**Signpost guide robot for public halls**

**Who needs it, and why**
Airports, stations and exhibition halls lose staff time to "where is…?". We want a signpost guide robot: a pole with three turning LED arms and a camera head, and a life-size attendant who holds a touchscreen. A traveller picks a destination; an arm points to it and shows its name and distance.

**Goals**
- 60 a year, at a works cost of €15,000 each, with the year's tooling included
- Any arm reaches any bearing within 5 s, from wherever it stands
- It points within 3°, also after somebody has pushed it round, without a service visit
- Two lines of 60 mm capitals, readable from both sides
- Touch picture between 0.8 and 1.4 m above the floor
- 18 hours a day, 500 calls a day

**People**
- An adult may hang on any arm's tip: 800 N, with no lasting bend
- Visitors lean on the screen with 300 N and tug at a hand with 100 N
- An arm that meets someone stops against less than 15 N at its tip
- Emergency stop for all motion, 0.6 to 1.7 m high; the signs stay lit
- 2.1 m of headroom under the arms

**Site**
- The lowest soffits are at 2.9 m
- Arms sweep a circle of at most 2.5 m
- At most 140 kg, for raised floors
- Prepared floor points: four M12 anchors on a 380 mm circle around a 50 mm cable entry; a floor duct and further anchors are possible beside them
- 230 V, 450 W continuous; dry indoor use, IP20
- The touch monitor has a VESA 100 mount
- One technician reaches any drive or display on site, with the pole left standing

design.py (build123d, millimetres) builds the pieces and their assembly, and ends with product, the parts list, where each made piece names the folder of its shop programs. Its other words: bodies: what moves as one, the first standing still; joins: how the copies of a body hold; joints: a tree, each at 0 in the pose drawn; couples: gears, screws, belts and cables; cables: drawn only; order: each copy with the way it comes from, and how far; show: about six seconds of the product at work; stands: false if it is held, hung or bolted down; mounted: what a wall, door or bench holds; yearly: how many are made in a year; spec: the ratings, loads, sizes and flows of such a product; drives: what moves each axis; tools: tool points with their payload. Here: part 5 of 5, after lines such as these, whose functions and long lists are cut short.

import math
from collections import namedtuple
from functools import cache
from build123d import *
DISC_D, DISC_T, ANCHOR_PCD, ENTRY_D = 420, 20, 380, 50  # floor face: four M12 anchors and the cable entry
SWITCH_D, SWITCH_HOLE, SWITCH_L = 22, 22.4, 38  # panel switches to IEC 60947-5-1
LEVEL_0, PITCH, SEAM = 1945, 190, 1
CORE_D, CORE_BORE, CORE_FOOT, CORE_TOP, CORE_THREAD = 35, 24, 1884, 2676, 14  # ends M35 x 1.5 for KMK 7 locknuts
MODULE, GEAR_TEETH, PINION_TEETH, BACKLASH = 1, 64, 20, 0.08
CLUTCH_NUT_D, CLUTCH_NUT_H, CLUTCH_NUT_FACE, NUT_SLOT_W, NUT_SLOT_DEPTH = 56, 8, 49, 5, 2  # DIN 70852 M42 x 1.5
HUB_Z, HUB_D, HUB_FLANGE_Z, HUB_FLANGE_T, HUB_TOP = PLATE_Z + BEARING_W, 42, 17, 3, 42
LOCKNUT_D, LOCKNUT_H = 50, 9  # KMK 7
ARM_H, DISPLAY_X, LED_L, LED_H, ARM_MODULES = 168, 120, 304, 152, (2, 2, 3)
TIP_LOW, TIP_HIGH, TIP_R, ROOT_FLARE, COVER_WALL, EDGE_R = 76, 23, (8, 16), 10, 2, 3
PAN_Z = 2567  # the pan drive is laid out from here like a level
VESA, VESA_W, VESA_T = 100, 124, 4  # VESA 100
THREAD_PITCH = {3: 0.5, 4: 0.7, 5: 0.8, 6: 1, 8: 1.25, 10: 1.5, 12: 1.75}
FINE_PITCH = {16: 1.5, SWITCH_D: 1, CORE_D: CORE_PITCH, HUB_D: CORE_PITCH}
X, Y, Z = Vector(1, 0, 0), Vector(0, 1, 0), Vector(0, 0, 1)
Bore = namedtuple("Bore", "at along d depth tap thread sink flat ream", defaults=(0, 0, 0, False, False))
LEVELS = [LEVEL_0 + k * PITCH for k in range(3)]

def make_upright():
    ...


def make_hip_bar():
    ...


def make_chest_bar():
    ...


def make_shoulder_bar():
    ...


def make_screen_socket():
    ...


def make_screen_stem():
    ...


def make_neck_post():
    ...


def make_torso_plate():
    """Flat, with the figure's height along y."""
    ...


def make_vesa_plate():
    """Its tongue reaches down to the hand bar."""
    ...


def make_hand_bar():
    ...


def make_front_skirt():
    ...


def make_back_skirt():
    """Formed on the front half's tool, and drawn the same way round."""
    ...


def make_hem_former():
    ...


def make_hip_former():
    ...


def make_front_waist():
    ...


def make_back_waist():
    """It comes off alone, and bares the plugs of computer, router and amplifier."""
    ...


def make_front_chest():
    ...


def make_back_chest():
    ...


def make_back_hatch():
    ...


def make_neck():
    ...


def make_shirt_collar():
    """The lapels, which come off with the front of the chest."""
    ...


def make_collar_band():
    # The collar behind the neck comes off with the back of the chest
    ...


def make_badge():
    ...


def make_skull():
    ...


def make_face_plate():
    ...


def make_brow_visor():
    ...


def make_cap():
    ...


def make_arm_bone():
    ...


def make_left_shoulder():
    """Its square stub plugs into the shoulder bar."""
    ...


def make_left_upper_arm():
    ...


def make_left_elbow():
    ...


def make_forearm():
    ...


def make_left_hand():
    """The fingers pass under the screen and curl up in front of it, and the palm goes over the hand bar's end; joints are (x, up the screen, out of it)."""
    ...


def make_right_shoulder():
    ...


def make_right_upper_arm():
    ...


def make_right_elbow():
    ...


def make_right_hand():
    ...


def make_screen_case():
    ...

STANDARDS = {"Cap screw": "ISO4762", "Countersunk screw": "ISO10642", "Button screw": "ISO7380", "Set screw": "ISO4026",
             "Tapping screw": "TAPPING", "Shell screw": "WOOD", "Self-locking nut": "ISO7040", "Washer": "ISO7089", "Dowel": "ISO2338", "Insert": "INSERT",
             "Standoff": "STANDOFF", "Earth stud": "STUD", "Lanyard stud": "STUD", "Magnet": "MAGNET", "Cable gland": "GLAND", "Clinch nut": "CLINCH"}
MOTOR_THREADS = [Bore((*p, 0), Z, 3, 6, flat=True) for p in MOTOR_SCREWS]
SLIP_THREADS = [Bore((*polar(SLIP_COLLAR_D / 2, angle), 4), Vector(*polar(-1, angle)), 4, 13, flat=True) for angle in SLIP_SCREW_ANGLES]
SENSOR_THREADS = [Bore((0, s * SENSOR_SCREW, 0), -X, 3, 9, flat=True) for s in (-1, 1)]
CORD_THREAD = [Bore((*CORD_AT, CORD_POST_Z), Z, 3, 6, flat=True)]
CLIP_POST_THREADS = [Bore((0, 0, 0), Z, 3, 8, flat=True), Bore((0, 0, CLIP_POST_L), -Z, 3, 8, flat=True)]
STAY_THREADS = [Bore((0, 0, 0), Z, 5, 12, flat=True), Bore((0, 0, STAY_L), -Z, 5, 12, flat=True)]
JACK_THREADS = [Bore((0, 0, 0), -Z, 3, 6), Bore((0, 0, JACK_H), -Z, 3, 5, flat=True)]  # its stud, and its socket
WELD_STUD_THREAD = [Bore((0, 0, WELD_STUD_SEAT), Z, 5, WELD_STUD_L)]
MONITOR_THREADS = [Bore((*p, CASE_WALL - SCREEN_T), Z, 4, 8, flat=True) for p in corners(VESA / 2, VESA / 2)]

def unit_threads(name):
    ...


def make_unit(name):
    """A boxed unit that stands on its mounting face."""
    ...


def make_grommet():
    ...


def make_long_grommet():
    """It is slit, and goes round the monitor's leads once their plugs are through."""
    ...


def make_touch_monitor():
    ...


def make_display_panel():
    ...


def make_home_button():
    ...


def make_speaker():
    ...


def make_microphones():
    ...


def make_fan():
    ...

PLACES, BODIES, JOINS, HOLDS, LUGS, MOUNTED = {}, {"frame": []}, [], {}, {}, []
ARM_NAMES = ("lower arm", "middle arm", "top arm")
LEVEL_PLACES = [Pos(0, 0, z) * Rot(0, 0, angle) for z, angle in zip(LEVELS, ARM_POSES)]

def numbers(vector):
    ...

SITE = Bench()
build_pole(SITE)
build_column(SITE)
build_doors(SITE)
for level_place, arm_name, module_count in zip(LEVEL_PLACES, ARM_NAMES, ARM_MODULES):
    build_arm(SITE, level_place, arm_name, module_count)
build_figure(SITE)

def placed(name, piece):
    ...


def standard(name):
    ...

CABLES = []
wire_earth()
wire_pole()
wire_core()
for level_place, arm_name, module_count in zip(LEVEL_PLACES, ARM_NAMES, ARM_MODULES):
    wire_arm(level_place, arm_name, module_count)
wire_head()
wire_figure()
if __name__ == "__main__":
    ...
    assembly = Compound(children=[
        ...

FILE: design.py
        *placed("Hem former", make_hem_former()),  # Hem former
        *placed("Shoulder bar", make_shoulder_bar()),  # Shoulder bar

        *placed("Upright", make_upright()),  # Upright
        *placed("Hip bar", make_hip_bar()),  # Hip bar
        *placed("Chest bar", make_chest_bar()),  # Chest bar
        *placed("Screen socket", make_screen_socket()),  # Screen socket
        *placed("Neck post", make_neck_post()),  # Neck post
        *placed("Torso plate", make_torso_plate()),  # Torso plate
        *placed("Grommet", make_grommet()),  # Grommet
        *placed("Long grommet", make_long_grommet()),  # Long grommet
        *placed("Amplifier", make_unit("Amplifier")),  # Amplifier
        *placed("Terminal block", make_unit("Terminal block")),  # Terminal block
        *placed("Router", make_unit("Router")),  # Router
        *placed("Computer", make_unit("Computer")),  # Computer
        *placed("Hip former", make_hip_former()),  # Hip former
        *placed("Front skirt", make_front_skirt()),  # Front skirt
        *placed("Back skirt", make_back_skirt()),  # Back skirt
        *placed("Neck", make_neck()),  # Neck
        *placed("Front waist", make_front_waist()),  # Front waist
        *placed("Speaker", make_speaker()),  # Speaker
        *placed("Front chest", make_front_chest()),  # Front chest
        *placed("Microphones", make_microphones()),  # Microphones
        *placed("Shirt collar", make_shirt_collar()),  # Shirt collar
        *placed("Badge", make_badge()),  # Badge
        *placed("Screen case", make_screen_case()),  # Screen case
        *placed("Touch monitor", make_touch_monitor()),  # Touch monitor
        *placed("Display panel", make_display_panel()),  # Display panel
        *placed("Home button", make_home_button()),  # Home button
        *placed("VESA plate", make_vesa_plate()),  # VESA plate
        *placed("Screen stem", make_screen_stem()),  # Screen stem
        *placed("Hand bar", make_hand_bar()),  # Hand bar
        *placed("Left upper arm", make_left_upper_arm()),  # Left upper arm
        *placed("Left shoulder", make_left_shoulder()),  # Left shoulder
        *placed("Arm bone", make_arm_bone()),  # Arm bone
        *placed("Left elbow", make_left_elbow()),  # Left elbow
        *placed("Forearm", make_forearm()),  # Forearm
        *placed("Left hand", make_left_hand()),  # Left hand
        *placed("Right upper arm", make_right_upper_arm()),  # Right upper arm
        *placed("Right shoulder", make_right_shoulder()),  # Right shoulder
        *placed("Right elbow", make_right_elbow()),  # Right elbow
        *placed("Right hand", make_right_hand()),  # Right hand
        *placed("Back waist", make_back_waist()),  # Back waist
        *placed("Back chest", make_back_chest()),  # Back chest
        *placed("Collar band", make_collar_band()),  # Collar band
        *placed("Back hatch", make_back_hatch()),  # Back hatch
        *placed("Fan", make_fan()),  # Fan
        *placed("Skull", make_skull()),  # Skull
        *placed("Face plate", make_face_plate()),  # Face plate
        *placed("Brow visor", make_brow_visor()),  # Brow visor
        *placed("Cap", make_cap()),  # Cap
        *standard("Button screw M3x6"),  # Button screw M3x6
        *standard("Button screw M3x8"),  # Button screw M3x8
        *standard("Button screw M4x6"),  # Button screw M4x6
        *standard("Button screw M5x12"),  # Button screw M5x12
        *standard("Cable gland M16"),  # Cable gland M16
        *standard("Cap screw M10x30"),  # Cap screw M10x30
        *standard("Cap screw M3x10"),  # Cap screw M3x10
        *standard("Cap screw M3x16"),  # Cap screw M3x16
        *standard("Cap screw M3x8"),  # Cap screw M3x8
        *standard("Cap screw M4x10"),  # Cap screw M4x10
        *standard("Cap screw M4x14"),  # Cap screw M4x14
        *standard("Cap screw M4x30"),  # Cap screw M4x30
        *standard("Cap screw M5x10"),  # Cap screw M5x10
        *standard("Cap screw M5x12"),  # Cap screw M5x12
        *standard("Cap screw M5x16"),  # Cap screw M5x16
        *standard("Cap screw M5x20"),  # Cap screw M5x20
        *standard("Cap screw M5x8"),  # Cap screw M5x8
        *standard("Cap screw M6x20"),  # Cap screw M6x20
        *standard("Cap screw M6x35"),  # Cap screw M6x35
        *standard("Cap screw M6x8"),  # Cap screw M6x8
        *standard("Clinch nut M3"),  # Clinch nut M3
        *standard("Clinch nut M4"),  # Clinch nut M4
        *standard("Countersunk screw M3x8"),  # Countersunk screw M3x8
        *standard("Dowel 4x12"),  # Dowel 4x12
        *standard("Dowel 6x16"),  # Dowel 6x16
        *standard("Earth stud M5x16"),  # Earth stud M5x16
        *standard("Insert M3x6"),  # Insert M3x6
        *standard("Insert M5x10"),  # Insert M5x10
        *standard("Lanyard stud M5x16"),  # Lanyard stud M5x16
        *standard("Magnet 10x3"),  # Magnet 10x3
        *standard("Self-locking nut M5"),  # Self-locking nut M5
        *standard("Set screw M3x4"),  # Set screw M3x4
        *standard("Set screw M4x12"),  # Set screw M4x12
        *standard("Shell screw 3.5x16"),  # Shell screw 3.5x16
        *standard("Standoff M3x6"),  # Standoff M3x6
        *standard("Tapping screw 3.5x16"),  # Tapping screw 3.5x16
        *standard("Tapping screw 3.5x22"),  # Tapping screw 3.5x22
        *standard("Tapping screw 4.2x13"),  # Tapping screw 4.2x13
        *standard("Tapping screw 4.2x16"),  # Tapping screw 4.2x16
        *standard("Tapping screw 4.2x19"),  # Tapping screw 4.2x19
        *standard("Tapping screw 4.2x22"),  # Tapping screw 4.2x22
        *standard("Washer M5"),  # Washer M5
    ])

WHITE, BLACK, FRAME_PAINT, ARM_PAINT = "#f3f3f1 paint", "#0d0d0f paint", "dark grey paint", "#e6e6da paint"
STAINLESS, ALLOY, STEEL, GALVANISED = "stainless steel 304", "aluminium 6061-T6", "mild steel S235", "galvanised steel DX51D"
MADE = [  # material, finish, pieces
    (STEEL, "zinc steel", ["Base disc", "Core adapter", "Spacer tube", "Pan spacer"]),
    (STAINLESS, "chrome", ["Foot cone", "Pole tube", "Service door", "Upper door", "Collar"]),  # mirror polished, not plated
    (STAINLESS, "stainless steel", ["Pole flange", "Gusset", "Top ring", "Clutch plate"]),
    (GALVANISED, "zinc steel", ["Electrical tray", "Relay bracket", "Short spine", "Long spine"]),
    ("alloy steel 42CrMo4", "steel", ["Core"]),
    ("structural steel S355", "zinc steel", ["Carrier web"]),
    ("free-cutting steel 11SMnPb30", "blackened steel", ["Gear hub", "Ring spacer"]),
    ("steel C45", "blackened steel", ["Pinion"]),
    ("brass C360", "brass", ["Fixed gear"]),
    ("felt", "dark grey felt", ["Felt ring"]),
    (ALLOY, "aluminium", ["Carrier plate", "Carrier post", "Motor bridge", "Arm bracket", "Arm bone", "Lens ring"]),
    (ALLOY, "chrome", ["Top cap", "Pan housing"]),
    ("aluminium 5052-H32", "aluminium", ["Head chassis"]),
    ("aluminium 6063-T6", ARM_PAINT, ["Short rail", "Long rail"]),
    ("FR4", "green plastic", ["Drive board"]),
    ("PC", "#08080a plastic", ["Visor"]),
    (STEEL, FRAME_PAINT, ["Upright", "Hip bar", "Chest bar", "Shoulder bar", "Screen socket", "Screen stem", "Neck post", "Torso plate", "VESA plate", "Hand bar"]),
    ("structural steel S355", "grey paint", ["Sole plate", "Leg tube"]),
    ("ABS", WHITE, ["Front skirt", "Back skirt", "Screen case"]),
    ("PA12", ARM_PAINT, ["Root cover", "Arm tip"]),
    ("ABS", "chrome", ["Front head shell", "Back head shell"]),
    ("PA12", "white plastic", ["Hem former", "Hip former", "Left cheek", "Right cheek", "Lead guard", "Slot liner", "Socket shelf"]),
    ("PA12", WHITE, ["Shoe", "Toe cap", "Heel cap", "Ankle cap", "Left shin", "Right shin", "Left calf cuff", "Right calf cuff", "Front waist", "Back waist", "Front chest",
                     "Back chest", "Back hatch", "Badge", "Left upper arm", "Right upper arm", "Forearm"]),
    ("PA12", BLACK, ["Ankle", "Left knee", "Right knee", "Neck", "Skull", "Brow visor", "Left shoulder", "Right shoulder", "Left elbow", "Right elbow",
                     "Left hand", "Right hand"]),
    ("PA12", "#d6d6d6 paint", ["Face plate"]),
    ("PA12", "#a3abb5 paint", ["Shirt collar", "Collar band"]),
    ("PA12", "#e3222a paint", ["Cap"]),
    ("PA12", "#f2c200 paint", ["Stop panel"]),
]


def bought(name, finish, material, grams, bores=(), studs=()):
    threads = [{"male": b in studs, "d": b.d, "pitch": FINE_PITCH.get(b.d) or THREAD_PITCH[b.d], "from": list(b.at), "to": numbers(Vector(b.at) + b.along * b.depth)} for b in (*bores, *studs)]
    return {"bought": name, "finish": finish, "material": material, "grams": grams, **({"threads": threads} if threads else {})}


BEARING = "sealed ball bearing 6007-2RS 35 x 62 x 14"
GEARMOTOR = "geared brushless motor 24 V 20 W 3000 rpm, planetary gearbox 100:1, Hall encoder"
PAN_MOTOR = "geared stepper motor 24 V 4 W, planetary gearbox 19:1"
SLIP_RING = "through-bore slip ring 38.1 x 99, 12 circuits of 2 A"  # ordered with sleeved wires of 0.8 m, and the capsule with 1 m
CAPSULE = "capsule slip ring 15.5 x 24, 12 circuits of 2 A, four of them for 100 Mbit Ethernet"
CONNECTOR = "keyed latching connector, plug and snap-in panel socket, 2 x 6 poles at 2 mm, 24 V, 3 A a pole"
SWITCH_THREAD = [Bore((0, 0, 0), -Z, SWITCH_D, 13)]
MONITOR = "open-frame touch monitor 17.5 inch 24 V 25 W, VESA 100"
BOUGHT = {
    "Bearing inner ring": bought(BEARING, "steel", "steel", 55),
    "Bearing outer ring": bought(BEARING, "steel", "steel", 100),
    "Locknut": bought("slotted locknut with locking insert KMK 7 M35x1.5", "steel", "steel", 53, [Bore((0, 0, 0), Z, CORE_D, LOCKNUT_H)]),
    "Wave spring": bought("bearing preload wave spring washer 61 x 51 x 0.5, free height 3.5", "steel", "spring steel", 4),
    "Disc spring": bought("disc spring 54.6 x 42.4 x 0.9, free height 2, 590 N as fitted", "blackened steel", "spring steel", 7),  # made to order by a spring maker
    "Lining": bought("friction lining 55 x 42.2 x 1.5 for dry torque limiters, friction 0.35", "dark brown plastic", "phenolic laminate", 3),
    "Clutch nut": bought("slotted round nut DIN 70852 M42x1.5", "steel", "steel", 62, [Bore((0, 0, 0), Z, HUB_D, CLUTCH_NUT_H)]),
    "Tab washer": bought("tab washer DIN 70952 A for a slotted round nut M42", "steel", "steel", 6),
    "Parallel key": bought("parallel key DIN 6885-3 A 5 x 3 x 25", "steel", "steel", 3),
    "Gearmotor": bought(GEARMOTOR, "steel", "steel", 330, MOTOR_THREADS),
    "Gearmotor shaft": bought(GEARMOTOR, "steel", "steel", 12),
    "Pan motor": bought(PAN_MOTOR, "steel", "steel", 260, MOTOR_THREADS),
    "Pan motor shaft": bought(PAN_MOTOR, "steel", "steel", 12),
    "Slip ring hub": bought(SLIP_RING, "black plastic", "aluminium", 250, SLIP_THREADS),
    "Slip ring housing": bought(SLIP_RING, "#1c9fc0 paint", "aluminium", 500),
    "Capsule body": bought(CAPSULE, "black plastic", "PC", 12),
    "Capsule rotor": bought(CAPSULE, "black plastic", "PC", 3),
    "Riser socket": bought(CONNECTOR, "black plastic", "PA6", 2),
    "Ring plug": bought(CONNECTOR, "black plastic", "PA6", 1),
    "Root socket": bought("D-sub HD 26 panel socket with crimp contacts, 24 V, 3 A a pole", "nickel", "steel", 9),
    "Root plug": bought("D-sub HD 26 plug with crimp contacts and hood, 24 V, 3 A a pole", "grey plastic", "ABS", 20),
    "Jack post": bought("D-sub jack post M3, hexagon 5", "nickel", "brass", 1, JACK_THREADS[1:], JACK_THREADS[:1]),
    "Encoder ring": bought("magnetic nonius ring 46 x 38 x 8", "dark grey plastic", "steel", 28),
    "Encoder head": bought("absolute encoder read head 5 V, 14 bit, SSI, in a flange housing", "black plastic", "PBT-GF30", 10, SENSOR_THREADS),
    "LED module": bought("full-colour LED display module P1.9 304 x 152, 160 x 80 dots, 5 V 18 W", "#161614 plastic", "PC", 380, CORD_THREAD),
    "Cord eye": bought("eye for M3, crimped on a plastic-coated steel cord of 1.5", "stainless steel", "stainless steel 304", 0.5),
    "Converter": bought("DC converter 24 V to 5 V 50 W, limited to 12 A", "aluminium", "aluminium", 80, unit_threads("Converter")),
    "Thermal pad": bought("thermal pad 60 x 40 x 0.5", "light grey rubber", "silicone", 3),
    "LED controller": bought("LED display controller card 5 V 2 W", "green plastic", "FR4", 55, unit_threads("LED controller")),
    "Camera": bought("network camera module 24 V 4 W with lens", "black plastic", "aluminium", 180, unit_threads("Camera")),
    "Lens glass": bought("glass window 44 x 2", "clear", "glass", 8),
    "Power supply": bought("enclosed power supply 230 V to 24 V 600 W, fanless", "aluminium", "aluminium", 1200),
    "Mains filter": bought("mains filter 230 V 6 A, enclosed", "steel", "steel", 160),
    "Stop button": bought("emergency stop button 24 V, mushroom head 40, twist to release, two positive-opening contacts", "red plastic", "PA6", 45, studs=SWITCH_THREAD),
    "Reset button": bought("momentary push button 22, 24 V", "blue plastic", "PA6", 25, studs=SWITCH_THREAD),
    "Switch nut": bought("panel switch nut M22x1", "black plastic", "PA6", 2, [Bore((0, 0, 0), Z, SWITCH_D, 4)]),
    "Data coupler": bought("RJ45 coupler, DIN clip", "light grey plastic", "PC", 40),
    "DIN rail": bought("DIN rail 35 x 7.5 x 82", "zinc steel", "steel", 28),
    "Relay rail": bought("DIN rail 35 x 7.5 x 46", "zinc steel", "steel", 16),
    "Breaker": bought("residual-current circuit breaker switch with overcurrent fuse trip 230 V 6 A 30 mA, DIN clip", "light grey plastic", "PA6", 200),
    "Stop relay": bought("safety relay 24 V 6 A, two channels, monitored manual reset, plug-in terminals, 22.5 x 99 x 114.5, DIN clip", "yellow plastic", "PA6", 180),
    "Fuse block": bought("fused terminal block 24 V, feed of 30 A, six ways: 3 x 6.3 A, 2 x 3.15 A and 1 A, DIN clip", "grey plastic", "PA6", 110),
    "Return block": bought("distribution terminal block 24 V, feed of 40 A and six ways, DIN clip", "blue plastic", "PA6", 35),
    "Plug block": bought("pluggable terminal block 24 V 12 A, five keyed plugs of five poles, with bridges and bias resistors, DIN clip", "green plastic", "PA6", 140),
    "Tray stay": bought("hexagon spacer M5 x 90", "zinc steel", "steel", 35, STAY_THREADS),
    "Earth weld stud": bought("earthing weld stud M5 x 16 with a contact flange", "stainless steel", "stainless steel 304", 4, studs=WELD_STUD_THREAD),
    "Toothed washer": bought("toothed lock washer DIN 6797 A 5.3", "stainless steel", "stainless steel 304", 0.2),
    "Ring lug": bought("ring cable lug DIN 46234 for M5 and 2.5 mm2", "tin", "copper", 1),
    "Lanyard eye": bought("eye for M5, crimped on a stainless wire lanyard of 2", "stainless steel", "stainless steel 304", 1),
    "Vent mesh": bought("stainless wire mesh 76 x 50, aperture 0.6", "stainless steel", "stainless steel 304", 4),
    "Gland nut": bought("gland locknut M16x1.5", "nickel", "brass", 5, [Bore((0, 0, 0), Z, 16, 4)]),
    "Grommet": bought("rubber grommet 10 for a hole of 16", "black rubber", "rubber", 1),
    "Long grommet": bought("slit rubber sleeve grommet 18 x 37 for a hole of 24", "black rubber", "rubber", 10),
    "Core bush": bought("rubber bush 15 for a tube of 24", "black rubber", "rubber", 4),
    "Core grip": bought("slit rubber cord grip, four cables of 5, for a tube of 24", "black rubber", "rubber", 5),
    "Leg grip": bought("slit rubber cord grip 8 for a tube of 18", "black rubber", "rubber", 3),
    "Cable clamp": bought("nylon cable clamp, P shape, 8", "black plastic", "PA6", 1),
    "Clip post": bought("hexagon spacer M3 x 50", "zinc steel", "steel", 9, CLIP_POST_THREADS),
    "Tab sleeve": bought("steel spacer 8 x 5.3 x 6", "zinc steel", "steel", 1.3),
    "Computer": bought("fanless box computer 24 V 15 W with RS-485", "dark grey paint", "aluminium", 600),
    "Router": bought("Wi-Fi and cellular router 24 V 4 W", "black paint", "steel", 180),
    "Amplifier": bought("audio amplifier 24 V 2 x 5 W", "black paint", "aluminium", 60),
    "Terminal block": bought("lever terminal block 24 V, ten ways", "orange plastic", "PA6", 30),
    "Speaker": bought("loudspeaker 50 mm 8 ohm 5 W", "black plastic", "steel", 85),
    "Microphones": bought("USB microphone array 5 V, four capsules", "green plastic", "FR4", 12),
    "Fan": bought("fan 60 x 15, 24 V 1.5 W", "black plastic", "PBT-GF30", 35),
    "Touch monitor": bought(MONITOR, "#0b0b0c plastic", "steel", 2100, MONITOR_THREADS),
    "Display panel": bought(MONITOR, "#34486e plastic", "glass", 1300),
    "Home button": bought(MONITOR, "#e4e4e4 plastic", "PC", 1),
    **{name: {"bought": f"{STANDARDS[kind]} {size}"}
       for name in PLACES for kind, _, size in [name.rpartition(" ")] if kind in STANDARDS and name.split()[-1][-1].isdigit()},
}
UPRIGHT_AXIS = {"type": "hinge", "axis": [0, 0, 1]}

product = {
    "name": "Signpost guide robot with attendant",
    "yearly": 60,
    "pieces": {**{name: {"folder": name.lower().replace(" ", "_"), "material": material, "finish": finish} for material, finish, names in MADE for name in names}, **BOUGHT},
    "bodies": BODIES,
    "joins": JOINS,
    "joints": [
        *({"name": name, "on": "frame", "moves": name, "at": [0, 0, z + PITCH / 2], **UPRIGHT_AXIS} for name, z in zip(ARM_NAMES, LEVELS)),
        {"name": "head", "on": "frame", "moves": "head", "at": [0, 0, PAN_Z], **UPRIGHT_AXIS},
        *({"name": name + " pinion", "on": name, "moves": name + " pinion", "at": drive["at"], **UPRIGHT_AXIS} for name, drive in HOLDS.items()),
    ],
    "couples": [{"follows": name + " pinion", "drive": name, "ratio": GEAR_TEETH / PINION_TEETH, "between": [drive["pinion"], drive["gear"]]} for name, drive in HOLDS.items()],
    # Arms: 64 mN m at 3000 rpm through 320:1 at 65% gives 13 N m and 56 deg/s; the driver holds that to 8, under the clutch's 10 (590 N, two linings at 24.5, friction 0.35).
    # The long arm (2.5 kg m2) asks 3.4 N m with its seals to reach full speed in 1 s. Head: 30 mN m at 305 rpm through 61:1 at 75% gives 1.4 N m and 30 deg/s.
    "drives": [*({"joint": name, "by": HOLDS[name]["unit"], "rated": 5, "peak": 8, "speed": 56, "brake": False} for name in ARM_NAMES),
               {"joint": "head", "by": HOLDS["head"]["unit"], "rated": 0.9, "peak": 1.2, "speed": 30, "brake": False}],
    "tools": [{"on": f"Arm tip-{k + 1}", "at": numbers((place * Pos(DISPLAY_X + modules * LED_L + TIP_LOW - TIP_R[0], 0, (PITCH - ARM_H) / 2 + TIP_R[0])).position), "payload_kg": 0}
              for k, (place, modules) in enumerate(zip(LEVEL_PLACES, ARM_MODULES))],
    "cables": CABLES,
    "order": SITE.steps,
    "show": [{"light": True, "seconds": 0.5},
             {"move": {"head": -50, "top arm": 80, "lower arm": -70}, "seconds": 1.8},
             {"move": {"head": 10, "top arm": 180, "middle arm": -100, "lower arm": -150}, "seconds": 2},
             {"move": {"head": 70, "middle arm": -190, "lower arm": -60}, "seconds": 2}],
    "stands": False,
    "mounted": MOUNTED,
    "spec": {"size": [None, None, 2803], "grams": 125000, "volts": 230, "watts": 450, "ip": 20, "mates": [["Base disc-1", f"PCD {ANCHOR_PCD}"], ["VESA plate-1", f"VESA {VESA}"]]},
}
